# Height-adjustable T-bar for a child's three-wheel scooter

**Who and why**
- Families whose child rides a lean-to-steer scooter and needs a complete replacement handlebar that grows with the child.
- The child leans the bar sideways to tilt the deck. An adult sets the height.

**Use**
- Hand height at the lowest setting: at most 550 mm above the bar's bottom end. It rises by at least 160 mm, to any height between, without steps.
- Room for a 65 mm wide hand on each side; at most 300 mm wide overall.
- No tools to change the height: at most 100 N by hand, 20 N by thumb.
- The handles cannot be pulled out of the bar without a tool.
- At most 800 g.

**Loads**
- Rider up to 50 kg: 490 N down on each grip, at any height, without slipping or lasting bend.
- 500 N forward or back at the handles, at full height, without lasting bend.
- 15 N m of twist between handles and foot, also while the height is being changed.
- 300 N upward pull without leaving the deck.

**Safety rules (EN 71-1, toy scooters)**
- Handlebar ends at least 40 mm across.
- Two locks on the height, one of which engages by itself.

**Fit to the deck**
- The deck's socket takes a round 28.6 mm (1 1/8 inch) foot and holds it up to 60 mm from its bottom end.
- The bar locks by itself under the socket's lower edge, 14.5 mm above the bar's bottom end, reaching at least 10 mm beyond the foot's face on one side. It is released by hand from under the deck.

**Environment**
- Outdoors, rain, 0 to 40 °C.

**Business**
- 200,000 a year.
- Cost ex works: at most €9.

The designer's answer:

## What a leaning child does to the bar

I put the crossbar 500 mm above the foot's end and give it 180 mm of stroke, so full height is 680 mm. A 430 mm outer tube puts its mouth 70 mm below the crossbar's axis, so fingers on the grips clear the clamp. At full height 72 mm of stem stays inside.

- **Shove:** 500 N × 620 mm = 310 N m in the outer tube at the deck, and 500 N × 250 mm = 125 N m in the stem at the tube's mouth.
- **One hand down:** 490 N × 75 mm = 37 N m into the T's joint.
- **Both hands down:** 980 N along the stem, which the height lock must hold.

## Choices that shape the bar

| Choice | Taken | Rejected, and why |
|---|---|---|
| Tubes | aluminium: 7020-T6 for outer tube and stem, 6061-T6 for the crossbar | Steel, even with 1.2 mm walls, adds about 180 g and brings the bar to about 900 g |
| Height lock | cam clamp, with a sprung button at full height | A row of button holes gives steps; a plain screw clamp needs a tool |
| Stem | 20 mm in a plastic sleeve | A 22.8 mm stem running directly in the tube is wider than the 22.2 mm crossbar it must join |
| Clamp | moulded collar and lever | Aluminium would not creep, but costs more to machine; the €9 aim decides |
| Button's spring | long V of wire | A coil across the stem's 13.4 mm bore would have 3 mm left when the button is flush |

## Tubes near their limit

The deck fixes the foot at 28.6 mm. With a 2.8 mm wall its section modulus is 1,333 mm³, so the shove gives 310 N m / 1,333 mm³ = 233 MPa; a 2.4 mm wall would bear 260 MPa. The stem, weakened by a groove down its back, has 521 mm³ and bears 240 MPa. The least yield of 6061-T6 is 240 MPa, which would leave the stem without margin, so both are drawn from 7020-T6, with a least yield of about 280 MPa.

The stem's bore lies 0.6 mm toward the front. That leaves 1.3 mm of metal behind the 2.6 mm deep groove; a central bore would leave 0.7 mm.

The T is welded. Beside the weld I count on softened metal only, at 115 MPa. One loaded grip gives 37 N m / 670 mm³ = 55 MPa in the crossbar and 61 MPa in the stem.

## Gripping at any height

The tube's mouth has a 4.5 mm slit in front and a 6 mm notch behind. The collar squeezes the tube, the tube squeezes a split sleeve, and the sleeve grips the stem. Open, the stem has 0.2 mm of play.

The lever's cam has a 9 mm radius, set 2 mm off its pivot. It draws the lugs about 2.4 mm and stops 10° past centre, so the bolt's pull keeps it shut. I estimate that 70 N on the 64 mm tail pulls 1,400 N in the bolt. Round the ring that makes 2π × 1,400 = 8,800 N of squeeze, of which about 6,700 N should reach the stem. At a friction of 0.15 that holds 1,000 N.

## The lock that needs no hand

A cone-nosed button near the stem's foot rides up the tube's bore. The sleeve's ramp presses it in, and at full height it springs out through sleeve and tube. Its 8.5 mm shank bears on 3.4 mm of the sleeve: 980 N / (8.5 × 3.4) = 34 MPa. The same load gives 43 MPa in the stem's 2.7 mm front wall, and 42 MPa where the sleeve's 11.8 mm ring stands 2 mm into the tube.

## One groove, three jobs

A 5.7 mm tab on the collar passes through the tube's notch into the stem's groove and keeps the handles square, even with the clamp open. The groove's upper end lands on the tab at the lowest setting. Its lower end meets the tip of the collar's screw 0.5 mm after the button has locked, so the T comes out only when that screw is removed.

## Letting go of the deck

A sprung catch stands 12 mm out of a window near the foot. Its flat top lies under the socket's edge. Pressed flush, it frees the bar.

## Ends that are safe to fall on

Each grip ends in a 43.5 mm ball. Plugs close the crossbar's cut ends under the rubber, so that they do not punch through.

## Pieces and how they are made

At 200,000 a year moulds pay for the plastic pieces, and the tubes are cut from drawn lengths.

| Piece | Material | Process and what it asks |
|---|---|---|
| Outer tube | 7020-T6, anodised | drawn to order, sawn, bored, drilled, slit; round-ended cuts |
| Stem | 7020-T6 | extruded and drawn in one section; groove milled, top coped, button's hole drilled |
| Crossbar | 6061-T6 | sawn, vented, TIG welded to the stem; T polished |
| Grips | TPE | moulded on a core pin; ball grooved to thin the rubber |
| Sleeve | PA6 | moulded with two short cores; even wall |
| Collar, lever | PA6-GF30 | moulded, parted at mid height, with slides; thick places cored |
| Saddle under the cam | acetal | moulded; slides dry on the lever |
| Bolt washer | PA6-GF30 | moulded, drafted |
| Button, catch | PA6-GF30 | moulded over their springs' hooks |
| Springs | spring steel, zinc coated | bent wire |
| Clamp bolt | 23MnB4, nickel plated | cold headed, thread rolled |

Bought: M6 cross dowel with a locking patch (the lever's pivot), M4 × 10 collar screw, end plugs, filler rod.

## Order of assembly

1. Weld and finish the T; press in the plugs, push on the grips.
2. Join lever, barrel, saddle, collar, washer and bolt; slide this loose clamp up the stem.
3. Squeeze the button and its spring into the stem.
4. Fit the catch in the tube's foot and snap the sleeve into its mouth.
5. Press the button, slide the tube over the stem and seat the collar.
6. Drive the collar screw, close the lever and set the bolt, about 2.6 mm further in than the relaxed clamp needs.

## Check against the brief

| Target | Verdict |
|---|---|
| 550 mm lowest, 160 mm rise, no steps | Met: 500 mm, 180 mm |
| 65 mm hand, 300 mm wide | Met: about 77 mm, 272 mm |
| 100 N by hand, 20 N by thumb | Estimated at 70 N and 13 N; to be tested |
| Tool needed to remove handles | Met for the T: the collar screw's tip reaches 2 mm into the groove. The grips hold by 1 mm of stretch; their pull-off force must be worked out |
| 800 g | Met as drawn: 730 g, which leaves 70 g for the wedge jaws |
| 490 N on each grip, no bend | Met: 100 MPa beside the weld with one load at the crossbar's very end, against 115 MPa |
| 490 N on each grip, no slip | **Missed between the end heights.** The clamp holds about 1,000 N when new, 800 N in the loosest bars, and about 700 N (550 N) once the plastics have crept by a quarter. At full height the button carries the load, at 43 MPa, but the sleeve's ring bears 42 MPa, close to plain PA6's damp yield of about 45 MPa, and needs a stronger plastic or more bearing face; at the lowest the tab carries it, at 980 N / 12 mm² = 82 MPa; both to be tested. Sprung wedge jaws in a tapered ring on the tube's mouth must close round the stem as it sinks, at any height, until a thumb lifts them. They have to hold 980 N alone, wet, without denting the stem, and still let go at 20 N; their weight and cost are still to be worked out |
| 500 N shove | Met by calculation in the metal: 233 MPa in the tube and 240 MPa in the stem, against about 280 MPa. **Not shown for the sleeve,** see below. The alloy's price and its corrosion in rain must be checked |
| 15 N m twist | About 70 MPa in the tab, against about 110 MPa for damp polyamide; to be tested |
| 300 N upward pull | 300 N / 10 mm² = 30 MPa on the catch's flat top, which is 1.5 mm wide between its rounded edges, and about 47 MPa in bending if the pull lies at its outer end, 6.5 mm out, against about 110 MPa; to be tested |
| Ends 40 mm | Met: 43.5 mm |
| Two locks, one by itself | **Met only at full height;** below it the clamp is alone until the wedge jaws join it |
| Deck fit | Met: 28.6 mm foot; the catch springs out 12 mm, against 10 mm, its top at 14 mm under the edge at 14.5 mm |
| Rain, 0 to 40 °C | Anodised tube, polished and vented T, plated steel; to be tested |
| €9 | Not costed; moulded clamp and a single button position serve it, the stronger tubes and the wedge jaws add to it |

Other weak spots:
- The collar creeps, so the bolt needs setting again from time to time. This stays open: how often must be worked out, and the buyer asked whether families can do it; if not, the collar must be aluminium.
- The collar's bore is drafted, so it grips first at mid height; what that costs in hold has to be worked out.
- The sleeve's mouth may be overloaded by a lasting shove above about 330 N, short of the 500 N asked. Before release it needs a harder plastic or a longer bearing.
- At the ends of the tolerances the stem's play can reach 0.4 mm, which the wedge jaws must take up too.

I have not yet drawn the wedge jaws in the model that follows. No child should ride with this bar until they are done and the sleeve is strong enough, so I hold its release for both.

design.py (build123d, millimetres) builds the pieces and their assembly, and ends with product, the parts list, where each made piece names the folder of its shop programs. Its other words: bodies: what moves as one, the first standing still; joins: how the copies of a body hold; joints: a tree, each at 0 in the pose drawn; after: joints that move first; holds_by: the pair that keeps a setting, or hand, or load; flexible: thin and springy; stops: copies that meet at the end of a range; springs: their two ends; order: each copy with the way it comes from, and how far; show: about six seconds of the product at work; stands: false if it is held, hung or bolted down; mounted: what a wall, door or bench holds; flexes: a piece that bends as the hinge; part_of: the larger machine; carries: the load of its use; yearly: how many are made in a year; spec: the ratings, loads, sizes and flows of such a product; turn: leaves its place by turning; aside: pushed off its place meanwhile.

FILE: design.py
"""Telescoping T-bar for a child's three-wheel scooter, with a cam clamp, a height button and a deck catch."""
from math import asin, cos, degrees, radians, sin, sqrt, tan

from build123d import *


DRAFT = 1
PLAY = 0.2  # on diameter, wherever a moulding slides or turns

# Outer tube, drawn to 1 1/8 inch
TUBE_D, TUBE_L, FOOT_CHAMFER = 28.575, 430, 1
TUBE_WALL, MOUTH_CHAMFER = 2.8, 0.4
TUBE_R, TUBE_BORE_R = TUBE_D / 2, TUBE_D / 2 - TUBE_WALL
SLIT_W, LOCK_HOLE_D, LOCK_DROP = 4.5, 12, 47

# The T
BAR_D, BAR_Z, STEM_D = 22.225, 500, 20
BEAD_FRONT, BEAD_SIDE, RIPPLES, RIPPLE_H = (0.9, 3.8), (3.3, 4.8), 20, 0.25  # the weld: how far it reaches out, and up and down
BAR_L, BAR_WALL, BAR_VENT_D = 250, 2.4, 5
PLUG_HEAD, PLUG_DEEP, PLUG_SKIN, PLUG_RIBS = 3, 11, 1.2, 4
PLUG_SQUEEZE = 0.1  # as bought, its ribs are larger still, and fold back in the bore
STEM_BORE_R, BORE_OFF = 6.7, 0.6  # the bore lies toward the front, which leaves metal behind the groove
STROKE, OVERRUN, BUTTON_UP = 180, 0.5, 25  # the button locks just before the groove ends
GROOVE_W, GROOVE_DEPTH, GROOVE_FILLET = 6, 2.6, 0.381
TAB_W, TAB_CLEAR = GROOVE_W - 0.3, 0.3  # the collar's tab lies in a notch of the tube as wide as the groove
SCREW_D, SCREW_L, SCREW_HEAD_D, SCREW_HEAD_H, SCREW_DROP = 4, 10, 8, 3.1, 24.5  # collar screw, ISO 7045 M4 x 10, class 8.8
BUTTON_Z = TUBE_L - LOCK_DROP - STROKE
STEM_Z = BUTTON_Z - BUTTON_UP
STEM_L = BAR_Z - STEM_Z
GROOVE_Y, GROOVE_TOP = STEM_D / 2 - GROOVE_DEPTH, TUBE_L - STEM_Z
GROOVE_L = STROKE + OVERRUN + SCREW_DROP + SCREW_D / 2

# Grips
GRIP_X, GRIP_L = 14, 122
FLANGE_AF, FLANGE_D, FLANGE_L = 33.5, 37, 12
NECK_D, SWELL_D = 32, 34.5
BALL_D, BALL_HALF = 43.5, 20
RIBS, RIB_FIRST, RIB_PITCH, RIB_GAP = 12, 91, 2.2, (1.2, 0.8)
RIB_ROOT, RIB_ROOT_R = 0.8, 15  # share of the ball's radius left under a groove, and the least that is left
PANEL_X, PANEL, PAD, PAD_PITCH, RELIEF = 51, (70, 21), (22, 14), 22.5, 0.8
GRIP_STRETCH, VENT_D = 1, 3
GRIP_BORE_L = BAR_L / 2 + PLUG_HEAD - GRIP_X

# Sleeve, in a bored seat of the tube's mouth
BUTTON_HOLE_D = 8.8  # in sleeve and stem
SLEEVE_R, SLEEVE_L, SLEEVE_LEAD, SLEEVE_CHAMFER, RING_H = 12.15, 64, 4, 0.7, 2
RAMP_R, SEAT_L = SLEEVE_R - 0.8, SLEEVE_L + 1  # the seat leaves room for the gate's vestige on the sleeve's lower end
SPLIT_W = TAB_W + 2  # leaves room to close on the stem without touching the tab

# Collar, and the bolt across its lugs. Collar, tube and sleeve are drawn as made, relaxed; the bolt is set 2.6 further in
# at assembly, so that the shut lever draws the lugs parallel and the sleeve grips the stem
COLLAR_D, COLLAR_H, COLLAR_LAND = 40.6, 19, 2
LUG_D, LUG_X, BOLT_Y = 17.5, 9.7, -24
LUG_GAP, GAP_FLARE = 3.6, 2.5  # at the ring, and degrees a side by which it opens toward the lugs' tips
YOKE_Y, YOKE_FLARE = -22.2, 30  # the yoke carries the lugs' pull into the ring, and flares just clear of the cam
SEAT_BACK, SEAT_FLAT, SEAT_FILLET = 4.6, 2.3, 4  # from the bolt: the back of washer and saddle, and the fillet at the lug's root
BORE_DRAFT, LUG_CORE, LUG_CORE_AT, LUG_CORE_TURN = 0.7, (6, 2.6), (6.8, -16.5), 55
TAB_CORE_D, TAB_CORE_Z = 2.2, (3, -4)
EAR_W, EAR_SPOT, SCREW_CLEAR = 12, 0.6, 0.6  # the screw's ear under the collar's back; its tip clears the groove's floor
SCREW_SEAT = GROOVE_Y + SCREW_CLEAR + SCREW_L
BOLT_D, BOLT_L, BOLT_HOLE_D, HEAD_D, HEAD_H = 6, 36, 6.4, 13.5, 6.5  # the tip has room in the lever for setting
KEY_AF, KEY_DEPTH = 5.1, 3.5  # socket for a 5 mm hex key
WASHER_D, WASHER_T, SADDLE_T, SADDLE_R = 17, 3.8, 1.5, 18
CLAMP_Z = TUBE_L - COLLAR_H / 2

# Lever
CAM_R, CAM_H, FORK_W = 9, 20.5, 6.4
EYE_R, EYE_TAPER = 8.5, 4  # behind the cam's working arc the head swells round the barrel, most beside the fork, where the tail pulls
BARREL_D, BARREL_L, BARREL_CHAMFER, BARREL_SLOT = 10, 20, 0.5, 1.5
# The cam draws 2.4, and about 70 N on the tail pull 1,400 N in the bolt
THROW, PAST_CENTRE, OPENING = 2, 10, 120
CAM_X = -(LUG_X + SADDLE_T + CAM_R)
PIVOT = Vector(CAM_X - THROW * cos(radians(PAST_CENTRE)), BOLT_Y)
CAM_Y = BOLT_Y - THROW * sin(radians(PAST_CENTRE))
# The tail round the collar: angle, inner radius, outer radius, height
TAIL = [(229, 24, 39.5, 19), (212, 23, 36.2, 17.5), (195, 21.2, 32.5, 14.5), (175, 20.1, 29.5, 13.5), (150, 19.55, 27.2, 13.5),
        (130, 20.6, 27, 13.5), (112, 23, 28.5, 13.5), (97, 26.2, 31.3, 13.5), (86, 29.6, 34.5, 13), (81, 31.7, 36.2, 11), (79, 33.4, 36.4, 6)]
TAIL_WALL, TIP_ROOM = 4.2, 5.6

# Deck catch and height button, each on a V of spring wire
CATCH_Z, CATCH_OUT, CATCH_H, CATCH_W, CATCH_CORNER = 10, 12, 8, 4.5, 1.5
CATCH_SLOPE, CATCH_TAPER = (5.5, 3.5), 1.8
WINDOW, WINDOW_Z = (CATCH_W + 0.4, CATCH_H + 1, CATCH_CORNER + PLAY), CATCH_Z - 0.3
# The button's plain shank bears on 3.4 of the sleeve's ring, and reaches into the tube's wall; its nose is a rounded 45 degree cone
BUTTON_D, BUTTON_PROUD, NOSE_R = 8.5, 2.5, 2.3
CATCH_BASE, BUTTON_BASE, BASE_DOWN, BASE_UP = (9.5, 4), (7, 3.6), 7, 7  # the flanges' width and thickness
HOOK_L = 4  # the wire's hooked end, on which catch and button are moulded
CATCH_SPRING, BUTTON_SPRING = (2.4, 90, 5, 7, 9), (2.2, 68, 4.4, -2.6, 12)
BUTTON_TIP = TUBE_R + BUTTON_PROUD
# Catch and button swing about the bends of their springs; below full height the button rides on the tube's bore
CATCH_ARM, BUTTON_ARM = (leg + radius for _, leg, radius, _, _ in (CATCH_SPRING, BUTTON_SPRING))
CATCH_SWING = degrees(asin((CATCH_OUT + 0.3) / CATCH_ARM))
BUTTON_RIDES, BUTTON_FLUSH = (degrees(asin((BUTTON_TIP - r + 0.05) / BUTTON_ARM)) for r in (TUBE_BORE_R, STEM_D / 2))
BUTTON_MEETS = STROKE + LOCK_DROP - SLEEVE_L - BUTTON_D / 2  # the height at which it reaches the sleeve

UP = (Align.CENTER, Align.CENTER, Align.MIN)
DOWN = (Align.CENTER, Align.CENTER, Align.MAX)


def make_outer_tube():
    with BuildPart() as tube:
        with BuildSketch():
            Circle(TUBE_R)
            Circle(TUBE_BORE_R, mode=Mode.SUBTRACT)
        extrude(amount=TUBE_L)
        with Locations((0, 0, TUBE_L)):  # seat for the sleeve
            Hole(SLEEVE_R, SEAT_L)
        chamfer(tube.faces().sort_by(Axis.Z)[0].outer_wire().edges(), FOOT_CHAMFER)
        chamfer(tube.faces().sort_by(Axis.Z)[-1].edges(), MOUTH_CHAMFER)
        with BuildSketch(Plane.XZ):  # clamping slit, ending in the button's hole
            with Locations((0, TUBE_L)):
                Rectangle(SLIT_W, 2 * LOCK_DROP)
            with Locations((0, TUBE_L - LOCK_DROP)):
                Circle(LOCK_HOLE_D / 2)
        extrude(amount=TUBE_D, mode=Mode.SUBTRACT)
        with BuildSketch(Plane.XZ):  # notch for the tab, which also lets the mouth close, and M4 hole for the collar screw
            with Locations((0, TUBE_L)):
                SlotOverall(2 * COLLAR_H, GROOVE_W, rotation=90)
            with Locations((0, TUBE_L - SCREW_DROP)):
                Circle(SCREW_D / 2)
        extrude(amount=-TUBE_D, mode=Mode.SUBTRACT)
        with BuildSketch(Plane.YZ):  # window for the catch
            with Locations((0, WINDOW_Z)):
                RectangleRounded(*WINDOW)
        extrude(amount=TUBE_D, mode=Mode.SUBTRACT)
    return tube.part


def stem_section():
    """Extruded, and drawn to size."""
    with BuildSketch() as section:
        Circle(STEM_D / 2)
        with Locations((0, -BORE_OFF)):
            Circle(STEM_BORE_R, mode=Mode.SUBTRACT)
    return section.sketch


def make_stem():
    with BuildPart() as groove:  # its upper end stops on the collar's tab, its lower end on the collar screw
        with BuildSketch(Plane.XZ.offset(-GROOVE_Y)):
            with Locations((0, GROOVE_TOP - GROOVE_L / 2)):
                SlotOverall(GROOVE_L, GROOVE_W, rotation=90)
        extrude(amount=-STEM_D)
        fillet(groove.faces().sort_by(Axis.Y)[0].edges(), GROOVE_FILLET)
    with BuildPart() as stem:
        extrude(stem_section(), amount=STEM_L, dir=(0, 0, 1))
        with Locations((0, 0, STEM_L)):  # cope for the crossbar
            Cylinder(BAR_D / 2, 2 * STEM_D, rotation=(0, 90, 0), mode=Mode.SUBTRACT)
        add(groove.part, mode=Mode.SUBTRACT)
        with Locations(Plane.XZ * Pos(0, BUTTON_UP)):
            Cylinder(BUTTON_HOLE_D / 2, STEM_D, align=UP, mode=Mode.SUBTRACT)
    return stem.part


def make_crossbar():
    with BuildPart() as bar:
        with BuildSketch(Plane.YZ):
            Circle(BAR_D / 2)
            Circle(BAR_D / 2 - BAR_WALL, mode=Mode.SUBTRACT)
        extrude(amount=BAR_L / 2, both=True)
        Cylinder(BAR_VENT_D / 2, BAR_D, align=DOWN, mode=Mode.SUBTRACT)  # vents and drains the stem
    return bar.part


def make_bead():
    """The filler metal round the stem's cope, about the crossbar's middle."""
    with BuildPart() as bead:
        for i in range(RIPPLES + 1):
            angle = 180 * i / RIPPLES
            side = polar(STEM_D / 2, angle)
            out, up = (a + (b - a) * cos(radians(angle)) ** 2 + RIPPLE_H * (i % 2) for a, b in zip(BEAD_FRONT, BEAD_SIDE))
            with BuildSketch(Plane(side - (0, 0, sqrt((BAR_D / 2) ** 2 - side.Y ** 2)), x_dir=(0, 0, 1), z_dir=polar(1, angle + 90))):
                Ellipse(up, out)
        loft(ruled=True)
        Cylinder(BAR_D / 2, BAR_L, rotation=(0, 90, 0), mode=Mode.SUBTRACT)
        Cylinder(STEM_D / 2, BAR_D, align=DOWN, mode=Mode.SUBTRACT)
        mirror(about=Plane.XZ)
    return bead.part


def make_plug():
    """Its head lies on the crossbar's end at z = 0, and keeps that from cutting through the grip."""
    bore = BAR_D / 2 - BAR_WALL
    with BuildPart() as plug:
        Cylinder(BAR_D / 2, PLUG_HEAD, align=UP)
        fillet(plug.edges().sort_by(Axis.Z)[-1], PLUG_SKIN)
        Cylinder(bore - PLUG_SKIN, PLUG_DEEP, align=DOWN)
        with Locations([(0, 0, -2 * PLUG_SKIN * (i + 1)) for i in range(PLUG_RIBS)]):
            Cylinder(bore + PLUG_SQUEEZE / 2, 0.9, align=UP)
        Cylinder(bore - 2 * PLUG_SKIN, PLUG_DEEP, align=DOWN, mode=Mode.SUBTRACT)
    return plug.part


def grip_body(proud=0.0):
    """The swollen part that the hand holds, or a skin that stands proud of it."""
    start, end = FLANGE_L, 2 * PANEL_X - FLANGE_L
    with BuildPart() as body:
        with BuildSketch():
            with BuildLine():
                arc = ThreePointArc((start, NECK_D / 2 + proud), (PANEL_X, SWELL_D / 2 + proud), (end, NECK_D / 2 + proud))
                Polyline(arc @ 1, (end, 0), (start, 0), arc @ 0)
            make_face()
        revolve(axis=Axis.X)
    return body.part.rotate(Axis.X, 50)  # its seam lies between panel and pads


def make_grip():
    ball_x = GRIP_L - BALL_HALF
    with BuildPart() as pads:
        with BuildSketch(Plane.XZ):  # oval panels, front and back
            with Locations((PANEL_X, 0)):
                Ellipse(PANEL[0] / 2, PANEL[1] / 2)
        extrude(amount=BALL_D / 2, both=True)
        with BuildSketch():  # finger pads, above and below
            with Locations((PANEL_X, 0)), GridLocations(PAD_PITCH, 0, 3, 1):
                Ellipse(PAD[0] / 2, PAD[1] / 2)
        extrude(amount=BALL_D / 2, both=True)
        add(grip_body(RELIEF), mode=Mode.INTERSECT)
    with BuildPart() as flange:
        with BuildSketch():
            with BuildLine():
                FilletPolyline((0, 0), (0, NECK_D / 2 + 0.5), (2.5, FLANGE_D / 2), (FLANGE_L - 4, FLANGE_D / 2), (FLANGE_L, NECK_D / 2), radius=3)
                Polyline((FLANGE_L, NECK_D / 2), (FLANGE_L, 0), (0, 0))
            make_face()
        revolve(axis=Axis.X)
        with BuildSketch(Plane.YZ):
            RegularPolygon(FLANGE_AF / 2, 6, major_radius=False, rotation=30)
        extrude(amount=FLANGE_L, mode=Mode.INTERSECT)
    with BuildPart() as ball:
        with BuildSketch():
            with Locations((ball_x, 0)):
                Ellipse(BALL_HALF, BALL_D / 2)
            split(bisect_by=Plane.ZX)
            for x in (RIB_FIRST + i * RIB_PITCH for i in range(RIBS)):  # tapered grooves between the ribs
                r = BALL_D / 2 * sqrt(1 - ((x - ball_x) / BALL_HALF) ** 2)
                mouth, root, floor = RIB_GAP[0] / 2, RIB_GAP[1] / 2, max(RIB_ROOT * r, RIB_ROOT_R)
                Polygon((x - root, floor), (x + root, floor), (x + mouth, r + 1), (x - mouth, r + 1), align=None, mode=Mode.SUBTRACT)
        revolve(axis=Axis.X)
    with BuildPart() as grip:
        add([flange.part, grip_body(), pads.part, ball.part])
        with Locations(Plane.YZ):
            Cylinder((BAR_D - GRIP_STRETCH) / 2, GRIP_BORE_L, align=UP, mode=Mode.SUBTRACT)
            Cylinder(VENT_D / 2, GRIP_L, align=UP, mode=Mode.SUBTRACT)  # lets the air out on fitting
    return grip.part


def sleeve_bore():
    """Straight, so that the stem bears on its whole face; the split sleeve springs off its cores."""
    bore = (STEM_D + PLAY) / 2
    with BuildPart() as room:
        Cylinder(bore, SLEEVE_L, align=DOWN)
        Cone(bore, bore + SLEEVE_CHAMFER, SLEEVE_CHAMFER, align=DOWN)  # leads the stem in
        with Locations((0, 0, -SLEEVE_L)):  # ramp that presses the rising button in
            Cone(RAMP_R, bore, SLEEVE_LEAD, align=UP)
    return room.part


def make_sleeve():
    """Lines the tube's mouth; its top is at z = 0."""
    with BuildPart() as ring:  # springs into the tube's hole, and passes the button's load on to it
        with Locations(Plane.XZ * Pos(0, -LOCK_DROP)):
            Cylinder((LOCK_HOLE_D - PLAY) / 2, TUBE_R, align=UP)
        Cylinder(SLEEVE_R + RING_H, SLEEVE_L, align=DOWN, mode=Mode.INTERSECT)
    with BuildPart() as sleeve:
        Cylinder(SLEEVE_R, SLEEVE_L, align=DOWN)
        add(ring.part)
        add(sleeve_bore(), mode=Mode.SUBTRACT)
        with Locations(Plane.XZ * Pos(0, -LOCK_DROP)):
            Cylinder(BUTTON_HOLE_D / 2, TUBE_R, align=UP, mode=Mode.SUBTRACT)
        with BuildSketch():  # split along the back
            Polygon((SPLIT_W / 2, GROOVE_Y), (SPLIT_W / 2 + 0.2, TUBE_R), (-SPLIT_W / 2 - 0.2, TUBE_R), (-SPLIT_W / 2, GROOVE_Y), align=None)
        extrude(amount=-SLEEVE_L, mode=Mode.SUBTRACT)
    return sleeve.part


def lug_seat(side):
    """The room for washer or saddle beside a lug; its rounded shoulder keeps them from turning."""
    with BuildPart() as seat:
        with BuildSketch(Plane.YZ.offset(side * LUG_X)):
            with Locations((BOLT_Y + SEAT_FLAT + SEAT_FILLET, 0)):
                Rectangle(WASHER_D, COLLAR_H + 2, align=(Align.MAX, Align.CENTER))
        extrude(amount=side * COLLAR_D, taper=-DRAFT)
        fillet(seat.edges().filter_by(Axis.Z).group_by(Axis.X)[0 if side > 0 else -1].sort_by(Axis.Y)[-1], SEAT_FILLET)
    return seat.part


def seat_room():
    """That room about the bolt's axis; washer and saddle are rounded at the back to lie in it."""
    return Location((LUG_X, BOLT_Y, 0), (0, 90, 0)).inverse() * lug_seat(1)


def collar_ear():
    """Hangs from the collar's back and takes the screw."""
    drop = SCREW_DROP - COLLAR_H / 2
    with BuildPart() as ear:
        with BuildSketch(Plane.XZ):
            with BuildLine():
                arc = CenterArc((0, -drop), EAR_W / 2, 180, 180)
                Polyline(arc @ 1, (EAR_W / 2 + 0.3, 0), (-EAR_W / 2 - 0.3, 0), arc @ 0)
            make_face()
        extrude(amount=-COLLAR_D)
        split(bisect_by=Plane((0, SCREW_SEAT + EAR_SPOT, -drop), z_dir=(0, -1, tan(radians(DRAFT)))))
    return ear.part


def collar_tab():
    """Runs in the stem's groove, over the collar's whole height."""
    tip, half = GROOVE_Y + TAB_CLEAR, COLLAR_H / 2
    with BuildPart() as tab:
        with BuildSketch(Plane.YZ):
            drafted = tip + half * tan(radians(DRAFT))
            Polygon((tip, 0), (drafted, -half), (TUBE_R + 1, -half), (TUBE_R + 1, half), (drafted, half), align=None)
        extrude(amount=TAB_W, both=True)
        with BuildSketch(Plane.XZ):
            SlotOverall(COLLAR_H - 0.05, TAB_W, rotation=90)
        extrude(amount=-COLLAR_D, mode=Mode.INTERSECT)
    return tab.part


def make_collar():
    """Split ring with two lugs; z = 0 is its mid height, where the bolt lies."""
    half = COLLAR_H / 2
    with BuildPart() as lugs:
        with BuildSketch(Plane.YZ):
            with BuildLine():
                arc = CenterArc((BOLT_Y, 0), LUG_D / 2, 90, 180)
                Polyline(arc @ 1, (-TUBE_R / 2, 0.3 - half), (-TUBE_R / 2, half - 0.3), arc @ 0)
            make_face()
        extrude(amount=LUG_X, both=True)
        with BuildSketch():
            near, far = (LUG_GAP / 2 + k * TUBE_R * tan(radians(GAP_FLARE)) for k in (-1, 2))
            Polygon((near, 0), (-near, 0), (-far, -3 * TUBE_R), (far, -3 * TUBE_R), align=None)
        gap = extrude(amount=half, both=True, taper=-DRAFT, mode=Mode.SUBTRACT)
        fillet([e for e in lugs.edges() if e.center().Y < -TUBE_R and abs(e.center().X) > LUG_X - 0.1], 1)
        fillet([e for e in lugs.edges() if e.center().Y < -TUBE_R and abs(e.center().X) < LUG_GAP and abs(e.center().Z) > 1], 1)
    with BuildPart() as collar:
        with BuildSketch(Plane.XZ):
            with BuildLine():
                arc = ThreePointArc((TUBE_R + COLLAR_LAND, -half), (COLLAR_D / 2, 0), (TUBE_R + COLLAR_LAND, half))
                Polyline(arc @ 1, (0, half), (0, -half), arc @ 0)
            make_face()
        revolve(axis=Axis.Z)
        with BuildSketch():  # yoke
            foot = YOKE_Y + (TUBE_R - LUG_X) / tan(radians(YOKE_FLARE))
            Polygon((LUG_X, YOKE_Y), (TUBE_R, foot), (TUBE_R, 0), (-TUBE_R, 0), (-TUBE_R, foot), (-LUG_X, YOKE_Y), align=None)
        extrude(amount=half - 0.1, both=True, taper=DRAFT)
        add(collar_ear())
        add(gap, mode=Mode.SUBTRACT)
        add(lugs.part)
        with BuildSketch():
            Circle(TUBE_R)
        extrude(amount=SCREW_DROP, both=True, taper=-BORE_DRAFT, mode=Mode.SUBTRACT)
        with BuildSketch(Plane.XY.offset(-half)):  # the lugs' roots are cored from below
            with Locations(LUG_CORE_AT):
                SlotOverall(*LUG_CORE, rotation=LUG_CORE_TURN)
            mirror(about=Plane.YZ)
        extrude(amount=COLLAR_H - 3.5, taper=DRAFT, mode=Mode.SUBTRACT)
        add(collar_tab())
        with Locations(Plane.YZ * Pos(BOLT_Y, 0)):
            Cylinder(BOLT_HOLE_D / 2, COLLAR_D, mode=Mode.SUBTRACT)
        add([lug_seat(1), lug_seat(-1)], mode=Mode.SUBTRACT)
        with Locations(Plane((0, SCREW_SEAT + EAR_SPOT, half - SCREW_DROP), z_dir=(0, 1, 0))):
            CounterBoreHole(SCREW_D / 2 + PLAY, SCREW_HEAD_D / 2 + PLAY, EAR_SPOT, SCREW_L)
        with Locations([Plane((0, TUBE_R, z), z_dir=(0, 1, 0)) for z in TAB_CORE_Z]):  # the tab's root is cored from behind
            Cylinder(TAB_CORE_D / 2, TUBE_R, align=UP, mode=Mode.SUBTRACT)
    return collar.part


def polar(radius, angle):
    return Vector(radius * cos(radians(angle)), radius * sin(radians(angle)))


def lever_hollow():
    """The fork round the bolt and the channel inside the tail; the fork's end is the stop of the open lever."""
    along, across = polar(1, -OPENING), polar(BOLT_D / 2, -OPENING - 90)
    far = PIVOT + across + along * 2 * CAM_R
    floor = [polar(outer - TAIL_WALL, angle) for angle, _, outer, _ in TAIL[1:7]]
    with BuildPart() as hollow:
        with BuildSketch():
            with BuildLine():
                curve = Spline(PIVOT + (-TIP_ROOM, 0), *floor)
                Polyline(curve @ 1, (TUBE_R, floor[-1].Y), (TUBE_R, far.Y), far, PIVOT + across + along * (BARREL_D / 2 - 0.5), curve @ 0)
            make_face()
        extrude(amount=FORK_W, both=True)
        with BuildSketch(Plane.XZ):
            with Locations((PIVOT.X, 0)):
                Trapezoid(FORK_W + 2 * COLLAR_D * tan(radians(DRAFT / 2)), 2 * COLLAR_D, 90 - DRAFT / 2, rotation=90)
        extrude(amount=2 * COLLAR_D, both=True, mode=Mode.INTERSECT)
    return hollow.part

def make_lever():
    """Drawn shut, about the tube's axis."""
    with BuildPart() as lever:
        with BuildSketch():
            with Locations((CAM_X, CAM_Y)):
                Circle(CAM_R)
        extrude(amount=CAM_H / 2, both=True, taper=DRAFT / 2)
        with BuildSketch():
            with Locations(PIVOT):
                Circle(EYE_R)
        extrude(amount=CAM_H / 2, both=True, taper=EYE_TAPER)
        fillet(lever.faces().filter_by(Plane.XY).edges(), 1.5)
        for angle, inner, outer, height in TAIL:
            with BuildSketch(Plane(x_dir=polar(1, angle), z_dir=polar(1, angle - 90), origin=(0, 0, 0))):
                with BuildLine():
                    Spline((outer, 0), ((inner + outer) / 2, height / 2), (inner, 0), tangents=[polar(1, 90 + DRAFT), polar(1, -90 - DRAFT)])
                    mirror(about=Plane.XZ)
                make_face()
        loft()
        add(lever_hollow(), mode=Mode.SUBTRACT)
        with Locations(PIVOT):
            Hole((BARREL_D + PLAY) / 2)
    return lever.part


def make_barrel():
    with BuildPart() as barrel:
        Cylinder(BARREL_D / 2, BARREL_L)
        chamfer(barrel.edges().filter_by(GeomType.CIRCLE), BARREL_CHAMFER)
        Cylinder(BOLT_D / 2, 2 * BARREL_D, rotation=(0, 90, 0), mode=Mode.SUBTRACT)  # M6
        with Locations((0, 0, BARREL_L / 2)):  # screwdriver slot, in line with the thread
            Box(2 * BARREL_D, BARREL_SLOT, BARREL_SLOT, align=DOWN, mode=Mode.SUBTRACT)
    return barrel.part


def make_saddle():
    """Bears on the lug at z = 0; the cam lies in its hollow."""
    with BuildPart() as saddle:
        with BuildSketch():
            with Locations((0, SEAT_BACK)):
                RectangleRounded(WASHER_D, WASHER_D / 2 + SEAT_BACK, 2, align=(Align.CENTER, Align.MAX))
        extrude(amount=WASHER_T, taper=DRAFT)
        with Locations((0, 0, SADDLE_T + SADDLE_R)):
            Cylinder(SADDLE_R, 2 * WASHER_D, rotation=(0, 90, 0), mode=Mode.SUBTRACT)
        add(seat_room(), mode=Mode.INTERSECT)
        Hole(BOLT_HOLE_D / 2)
    return saddle.part


def make_washer():
    with BuildPart() as washer:
        with BuildSketch():
            Circle(WASHER_D / 2)
        extrude(amount=WASHER_T, taper=DRAFT)
        fillet(washer.edges().sort_by(Axis.Z)[-1], 1.5)
        split(bisect_by=Plane((0, SEAT_BACK, 0), z_dir=(0, -1, -tan(radians(DRAFT)))))  # flat toward the yoke
        add(seat_room(), mode=Mode.INTERSECT)
        Hole(BOLT_HOLE_D / 2)
    return washer.part


def make_bolt():
    with BuildPart() as bolt:
        Cylinder(HEAD_D / 2, HEAD_H, align=UP)
        fillet(bolt.edges().filter_by(GeomType.CIRCLE), 0.6)
        Cylinder(BOLT_D / 2, BOLT_L, align=DOWN)  # M6
        chamfer(bolt.edges().sort_by(Axis.Z)[0], 0.6)
        with BuildSketch(Plane.XY.offset(HEAD_H)):
            RegularPolygon(KEY_AF / 2, 6, major_radius=False)
        extrude(amount=-KEY_DEPTH, mode=Mode.SUBTRACT)
    return bolt.part


def make_screw():
    """Pan head screw M4 x 10."""
    with BuildPart() as screw:
        Cylinder(SCREW_HEAD_D / 2, SCREW_HEAD_H, align=UP)
        fillet(screw.edges().sort_by(Axis.Z)[-1], 1.6)
        Cylinder(SCREW_D / 2, SCREW_L, align=DOWN)
        chamfer(screw.edges().sort_by(Axis.Z)[0], 0.45)
        with BuildSketch(Plane.XY.offset(SCREW_HEAD_H)):
            Rectangle(4.4, 1)
            Rectangle(1, 4.4)
        extrude(amount=-2, mode=Mode.SUBTRACT)
    return screw.part


def flange(bore_r, width, thickness):
    """The back of a catch or button, which lies on the tube's or the stem's bore and holds the spring's leg."""
    with BuildPart() as base:
        with BuildSketch(Plane.XZ):
            with Locations((bore_r - thickness, (BASE_UP - BASE_DOWN) / 2)):
                RectangleRounded(2 * thickness, BASE_UP + BASE_DOWN, 1, align=(Align.MIN, Align.CENTER))
        extrude(amount=width / 2, both=True, taper=DRAFT)
        Cylinder(bore_r, 4 * BASE_UP, rotation=(0, 0, 180), mode=Mode.INTERSECT)
    return base.part


def catch_body():
    """Drawn fully out, along +x from the tube's axis."""
    root, tip, half = TUBE_BORE_R - 1, TUBE_R + CATCH_OUT, CATCH_H / 2
    with BuildPart() as catch:
        with BuildSketch(Plane.YZ.offset(root)):
            RectangleRounded(CATCH_W, CATCH_H, CATCH_CORNER)
        extrude(amount=tip - root)
        with BuildSketch(Plane.XZ) as side:  # flat top that holds the deck, sloped nose, tapered underside
            Polygon((root, -half - 1), (TUBE_R, -half), (tip, CATCH_TAPER - half), (tip, half - CATCH_SLOPE[1]), (tip - CATCH_SLOPE[0], half), (root, half), align=None)
            fillet(side.vertices().group_by(Axis.X)[-1], 1)
        extrude(amount=CATCH_W, both=True, mode=Mode.INTERSECT)
        add(flange(TUBE_BORE_R, *CATCH_BASE))
    return catch.part


def button_body():
    """Drawn fully out, along +x from the axis of the stem's bore."""
    root, tip, r = STEM_BORE_R - BUTTON_BASE[1] / 2, BUTTON_TIP - BORE_OFF, BUTTON_D / 2
    with BuildPart() as base:
        add(flange(STEM_BORE_R, *BUTTON_BASE))
        with Locations((2 * STEM_BORE_R - BUTTON_BASE[1] + 0.05, 0)):  # rounded behind, to pass up the bore
            Cylinder(STEM_BORE_R, 4 * BASE_UP, mode=Mode.INTERSECT)
    with BuildPart() as button:
        with BuildSketch():
            with BuildLine():
                dome = CenterArc((tip - NOSE_R, 0), NOSE_R, 0, 45)
                Polyline(dome @ 1, ((dome @ 1).X + (dome @ 1).Y - r, r), (root, r), (root, 0), dome @ 0)
            make_face()
        revolve(axis=Axis.X)
        add(base.part)
    return button.part


def swing(angle):
    """The button's place when it is pressed in by that angle."""
    pivot = Pos(STEM_D / 2 - BORE_OFF, 0, BUTTON_ARM)
    return pivot * Rot(0, angle, 0) * pivot.inverse()


def spring_path(spring, bore_r, base, place=Location()):
    """Hook, held leg, bend, and a free leg that reaches the far wall once it lies at that place."""
    wire, leg, radius, angle, _ = spring
    x = bore_r - base[1] / 2 + radius
    with BuildLine() as path:
        hook = Line((x + HOOK_L, 0), (x, 0))
        elbow = JernArc(hook @ 1, hook % 1, radius, -90)
        held = PolarLine(elbow @ 1, leg, 90)
        bend = JernArc(held @ 1, held % 1, radius, 180 - angle)
        fitted = place * (Plane.XZ * bend)
        PolarLine(bend @ 1, (wire / 2 - bore_r - (fitted @ 1).X) / (fitted % 1).X, direction=bend % 1)
    return Plane.XZ * path.wire()


CATCH_PATH = spring_path(CATCH_SPRING, TUBE_BORE_R, CATCH_BASE)
BUTTON_PATH = spring_path(BUTTON_SPRING, STEM_BORE_R, BUTTON_BASE, swing(BUTTON_RIDES))


def v_spring(spring, path):
    with BuildPart() as wire:
        with BuildSketch(Plane(path @ 0, z_dir=path % 0)):
            Circle(spring[0] / 2)
        sweep(path=path)
    return wire.part


def make_catch_spring():
    return v_spring(CATCH_SPRING, CATCH_PATH)


def make_button_spring():
    return v_spring(BUTTON_SPRING, BUTTON_PATH)


def make_catch():
    return catch_body() - make_catch_spring()


def make_button():
    return button_body() - make_button_spring()


AT_CATCH = Pos(0, 0, CATCH_Z)
AT_BUTTON = Location((0, -BORE_OFF, BUTTON_Z), (0, 0, -90)) * swing(BUTTON_RIDES)
BUTTON_PIVOT = [0, -STEM_D / 2, BUTTON_Z + BUTTON_ARM]
PRESSED = BUTTON_RIDES - BUTTON_FLUSH

if __name__ == "__main__":
    grip, plug = make_grip(), make_plug()
    assembly = Compound(children=[
        Location() * make_outer_tube(),  # Outer tube-1
        Location((0, 0, TUBE_L)) * make_sleeve(),  # Sleeve-1
        Location((0, 0, STEM_Z)) * make_stem(),  # Stem-1
        Location((0, 0, BAR_Z)) * make_crossbar(),  # Crossbar-1
        Location((0, 0, BAR_Z)) * make_bead(),  # Weld bead-1
        Location((BAR_L / 2, 0, BAR_Z), (0, 90, 0)) * plug,  # End plug-1
        Location((-BAR_L / 2, 0, BAR_Z), (0, -90, 0)) * plug,  # End plug-2
        Location((GRIP_X, 0, BAR_Z)) * grip,  # Grip-1
        Location((-GRIP_X, 0, BAR_Z), (0, 0, 180)) * grip,  # Grip-2
        Location((0, 0, CLAMP_Z)) * make_collar(),  # Collar-1
        Location((0, 0, CLAMP_Z)) * make_lever(),  # Lever-1
        Location((PIVOT.X, BOLT_Y, CLAMP_Z)) * make_barrel(),  # Barrel-1
        Location((-LUG_X, BOLT_Y, CLAMP_Z), (0, -90, 0)) * make_saddle(),  # Saddle-1
        Location((LUG_X, BOLT_Y, CLAMP_Z), (0, 90, 0)) * make_washer(),  # Bolt washer-1
        Location((LUG_X + WASHER_T, BOLT_Y, CLAMP_Z), (0, 90, 0)) * make_bolt(),  # Clamp bolt-1
        Location((0, SCREW_SEAT, TUBE_L - SCREW_DROP), (-90, 0, 0)) * make_screw(),  # Collar screw-1
        AT_BUTTON * make_button(),  # Height button-1
        AT_BUTTON * make_button_spring(),  # Button spring-1
        AT_CATCH * make_catch(),  # Deck catch-1
        AT_CATCH * make_catch_spring(),  # Catch spring-1
    ])


def spring_end(place, path, end):
    return list((place * path) @ end)


product = {
    "name": "Telescoping scooter T-bar",
    "yearly": 200000,
    "pieces": {
        "Outer tube": {"folder": "outer_tube", "material": "aluminium 7020-T6", "finish": "#879b80 anodised aluminium",
                       "threads": [{"male": False, "d": SCREW_D, "pitch": 0.7, "from": [0, TUBE_R, TUBE_L - SCREW_DROP], "to": [0, SLEEVE_R, TUBE_L - SCREW_DROP]}]},
        "Stem": {"folder": "stem", "material": "aluminium 7020-T6", "finish": "polished aluminium"},
        "Crossbar": {"folder": "crossbar", "material": "aluminium 6061-T6", "finish": "polished aluminium"},
        "Weld bead": {"bought": "TIG filler rod ER5356", "material": "aluminium", "finish": "polished aluminium", "grams": 2},
        "End plug": {"bought": "ribbed tube end plug for tube dia. 22.2 x 1-2.5", "material": "polyethylene", "finish": "black plastic", "grams": 2},
        "Grip": {"folder": "grip", "material": "TPE", "finish": "#9ba48c plastic"},
        "Sleeve": {"folder": "sleeve", "material": "PA6", "finish": "black plastic"},
        "Collar": {"folder": "collar", "material": "PA6-GF30", "finish": "#2f363a plastic"},
        "Lever": {"folder": "lever", "material": "PA6-GF30", "finish": "#2f363a plastic"},
        "Saddle": {"folder": "saddle", "material": "acetal (POM)", "finish": "#2f363a plastic"},
        "Bolt washer": {"folder": "bolt_washer", "material": "PA6-GF30", "finish": "#2f363a plastic"},
        "Barrel": {"bought": "cross dowel barrel nut M6, 10 x 20, slotted, steel, with nylon locking patch",  # the patch keeps the bolt's setting
                   "material": "mild steel S235", "finish": "zinc steel", "grams": 10.5,
                   "threads": [{"male": False, "d": BOLT_D, "pitch": 1, "from": [-BARREL_D / 2, 0, 0], "to": [BARREL_D / 2, 0, 0]}]},
        "Clamp bolt": {"folder": "clamp_bolt", "material": "bolt steel 23MnB4", "finish": "nickel",
                       "threads": [{"male": True, "d": BOLT_D, "pitch": 1, "from": [0, 0, -BOLT_L], "to": [0, 0, -1]}]},
        "Collar screw": {"bought": "ISO7045 M4x10", "finish": "black zinc steel"},
        "Height button": {"folder": "height_button", "material": "PA6-GF30", "finish": "black plastic"},
        "Button spring": {"folder": "button_spring", "material": "spring steel", "finish": "zinc steel", "flexible": True},
        "Deck catch": {"folder": "deck_catch", "material": "PA6-GF30", "finish": "#d2d2ce plastic"},
        "Catch spring": {"folder": "catch_spring", "material": "spring steel", "finish": "zinc steel", "flexible": True},
    },
    "bodies": {
        "frame": ["Outer tube-1"],
        "tee": ["Stem-1", "Crossbar-1", "Weld bead-1", "End plug-1", "End plug-2", "Grip-1", "Grip-2"],
        "lever": ["Lever-1"],
        "button": ["Height button-1", "Button spring-1"],
        "catch": ["Deck catch-1", "Catch spring-1"],
    },
    "joins": [
        ["Stem-1", "Crossbar-1", "weld"],  # TIG fillet all round
        ["Weld bead-1", "Stem-1", "weld"],
        ["Weld bead-1", "Crossbar-1", "weld"],
        ["End plug-1", "Crossbar-1", "press"],
        ["End plug-2", "Crossbar-1", "press"],
        ["Grip-1", "Crossbar-1", "press"],
        ["Grip-2", "Crossbar-1", "press"],
        ["Sleeve-1", "Outer tube-1", "snap"],
        ["Collar-1", "Outer tube-1", "clamp"],
        ["Height button-1", "Button spring-1", "overmould"],
        ["Deck catch-1", "Catch spring-1", "overmould"],
    ],
    "joints": [
        {"name": "lever", "type": "hinge", "on": "frame", "moves": "lever", "at": [PIVOT.X, BOLT_Y, CLAMP_Z], "axis": [0, 0, 1],
         "range": [0, OPENING], "holds_by": ["Lever-1", "Saddle-1"]},
        {"name": "height", "type": "slide", "on": "frame", "moves": "tee", "at": [0, 0, TUBE_L], "axis": [0, 0, 1],
         "range": [0, STROKE + OVERRUN], "after": {"lever": OPENING, "button": PRESSED},  # a thumb frees the button; going up, the sleeve's ramp presses it in
         "holds_by": ["Sleeve-1", "Stem-1"]},  # the collar squeezes the slit tube, the tube the split sleeve, and the sleeve the stem
        {"name": "button", "type": "hinge", "on": "tee", "moves": "button", "at": BUTTON_PIVOT, "axis": [-1, 0, 0],
         "range": [PRESSED, BUTTON_RIDES], "after": {"height": STROKE}, "flexes": "Button spring-1"},
        {"name": "catch", "type": "hinge", "on": "frame", "moves": "catch", "at": [TUBE_BORE_R - CATCH_BASE[1] / 2, 0, CATCH_Z + CATCH_ARM], "axis": [0, 1, 0],
         "range": [0, CATCH_SWING], "flexes": "Catch spring-1"},
    ],
    "stops": [
        {"joint": "lever", "at": 0, "between": ["Lever-1", "Collar-1"]},
        {"joint": "lever", "at": OPENING, "between": ["Lever-1", "Clamp bolt-1"]},
        {"joint": "height", "at": 0, "between": ["Stem-1", "Collar-1"]},
        {"joint": "height", "at": STROKE + OVERRUN, "between": ["Stem-1", "Collar screw-1"]},
        {"joint": "button", "at": BUTTON_RIDES, "between": ["Height button-1", "Stem-1"]},
        {"joint": "catch", "at": 0, "between": ["Deck catch-1", "Outer tube-1"]},
    ],
    "springs": [
        {"copy": "Button spring-1", "from": ["button", spring_end(AT_BUTTON, BUTTON_PATH, 0)],
         "to": ["tee", spring_end(AT_BUTTON, BUTTON_PATH, 1)]},
        {"copy": "Catch spring-1", "from": ["catch", spring_end(AT_CATCH, CATCH_PATH, 0)],
         "to": ["frame", spring_end(AT_CATCH, CATCH_PATH, 1)]},
    ],
    "order": [
        {"put": ["Stem-1"]},
        {"put": ["Crossbar-1"], "from": [0, 0, 1], "travel": 30},
        {"put": ["Weld bead-1"], "from": [0, 0, -1], "travel": STEM_L},  # laid round the seam by the torch
        {"put": ["End plug-1"], "from": [1, 0, 0], "travel": 20},
        {"put": ["End plug-2"], "from": [-1, 0, 0], "travel": 20},
        {"put": ["Grip-1"], "from": [1, 0, 0], "travel": GRIP_L},
        {"put": ["Grip-2"], "from": [-1, 0, 0], "travel": GRIP_L},
        {"group": "cam", "steps": [
            {"put": ["Lever-1"]},
            {"put": ["Barrel-1"], "from": [0, 0, 1], "travel": 30}]},
        {"group": "clamp", "steps": [
            {"put": ["Collar-1"]},
            {"put": ["Saddle-1"], "from": [-1, 0, 0], "travel": 20},
            {"put": ["@cam"], "from": [-1, 0, 0], "travel": 30},
            {"put": ["Bolt washer-1"], "from": [1, 0, 0], "travel": 20},
            {"put": ["Clamp bolt-1"], "from": [1, 0, 0], "travel": 50}]},
        {"put": ["@clamp"], "path": [[0, 3, 0], [0, 0, -270]]},  # off centre, so that the tab clears the stem's foot
        {"group": "button", "steps": [{"put": ["Button spring-1"]}, {"put": ["Height button-1"], "from": [0, -1, 0], "travel": 20}]},  # moulded over the wire
        {"put": ["@button"], "turn": {"at": [0, -STEM_D / 2, BUTTON_Z], "axis": [1, 0, 0], "angle": -BUTTON_RIDES},
         "path": [[0, TUBE_BORE_R - STEM_BORE_R - BORE_OFF + 0.05, 0], [0, 0, -110]]},  # with the spring squeezed
        {"group": "catch", "steps": [{"put": ["Catch spring-1"]}, {"put": ["Deck catch-1"], "from": [1, 0, 0], "travel": 20}]},  # moulded over the wire
        {"group": "tube", "steps": [
            {"put": ["Outer tube-1"]},
            {"put": ["@catch"], "path": [[-15.5, 0, 0], [0, 0, -120]]},
            {"put": ["Sleeve-1"], "from": [0, 0, 1], "travel": 70}]},
        {"put": ["@tube"], "from": [0, 0, -1], "travel": 270, "aside": {"Height button-1": [0, 2.2, 0], "Button spring-1": [0, 2.2, 0]}},
        {"put": ["Collar screw-1"], "from": [0, 1, 0], "travel": 20},
    ],
    "show": [
        {"move": {"lever": OPENING}, "seconds": 0.7},
        {"move": {"height": BUTTON_MEETS}, "seconds": 1},
        {"move": {"height": BUTTON_MEETS + SLEEVE_LEAD, "button": PRESSED}, "seconds": 0.15},  # the sleeve's ramp presses the button in
        {"move": {"height": STROKE}, "seconds": 0.25},
        {"move": {"button": BUTTON_RIDES}, "seconds": 0.15},
        {"move": {"lever": 0}, "seconds": 0.6},
        {"move": {"catch": CATCH_SWING}, "seconds": 0.4},
        {"move": {"catch": 0}, "seconds": 0.2},
        {"move": {"lever": OPENING}, "seconds": 0.6},
        {"move": {"button": PRESSED}, "seconds": 0.4},
        {"move": {"height": BUTTON_MEETS}, "seconds": 0.25},
        {"move": {"height": 0, "button": 0}, "seconds": 1},
        {"move": {"lever": 0}, "seconds": 0.6},
    ],
    "stands": False,
    "mounted": ["Outer tube-1"],
    "part_of": "three-wheel kick scooter",
    "carries": [{"on": ["Grip-1"], "newtons": 490}, {"on": ["Grip-2"], "newtons": 490}],  # 50 kg on each grip
    "spec": {"size": [272, None, 522], "grams": 730,
             "loads": [{"joint": "lever", "newtons": 100}, {"on": "Crossbar-1", "newtons": 500, "way": [0, -1, 0], "at": [0, 0, BAR_Z]}]},
}
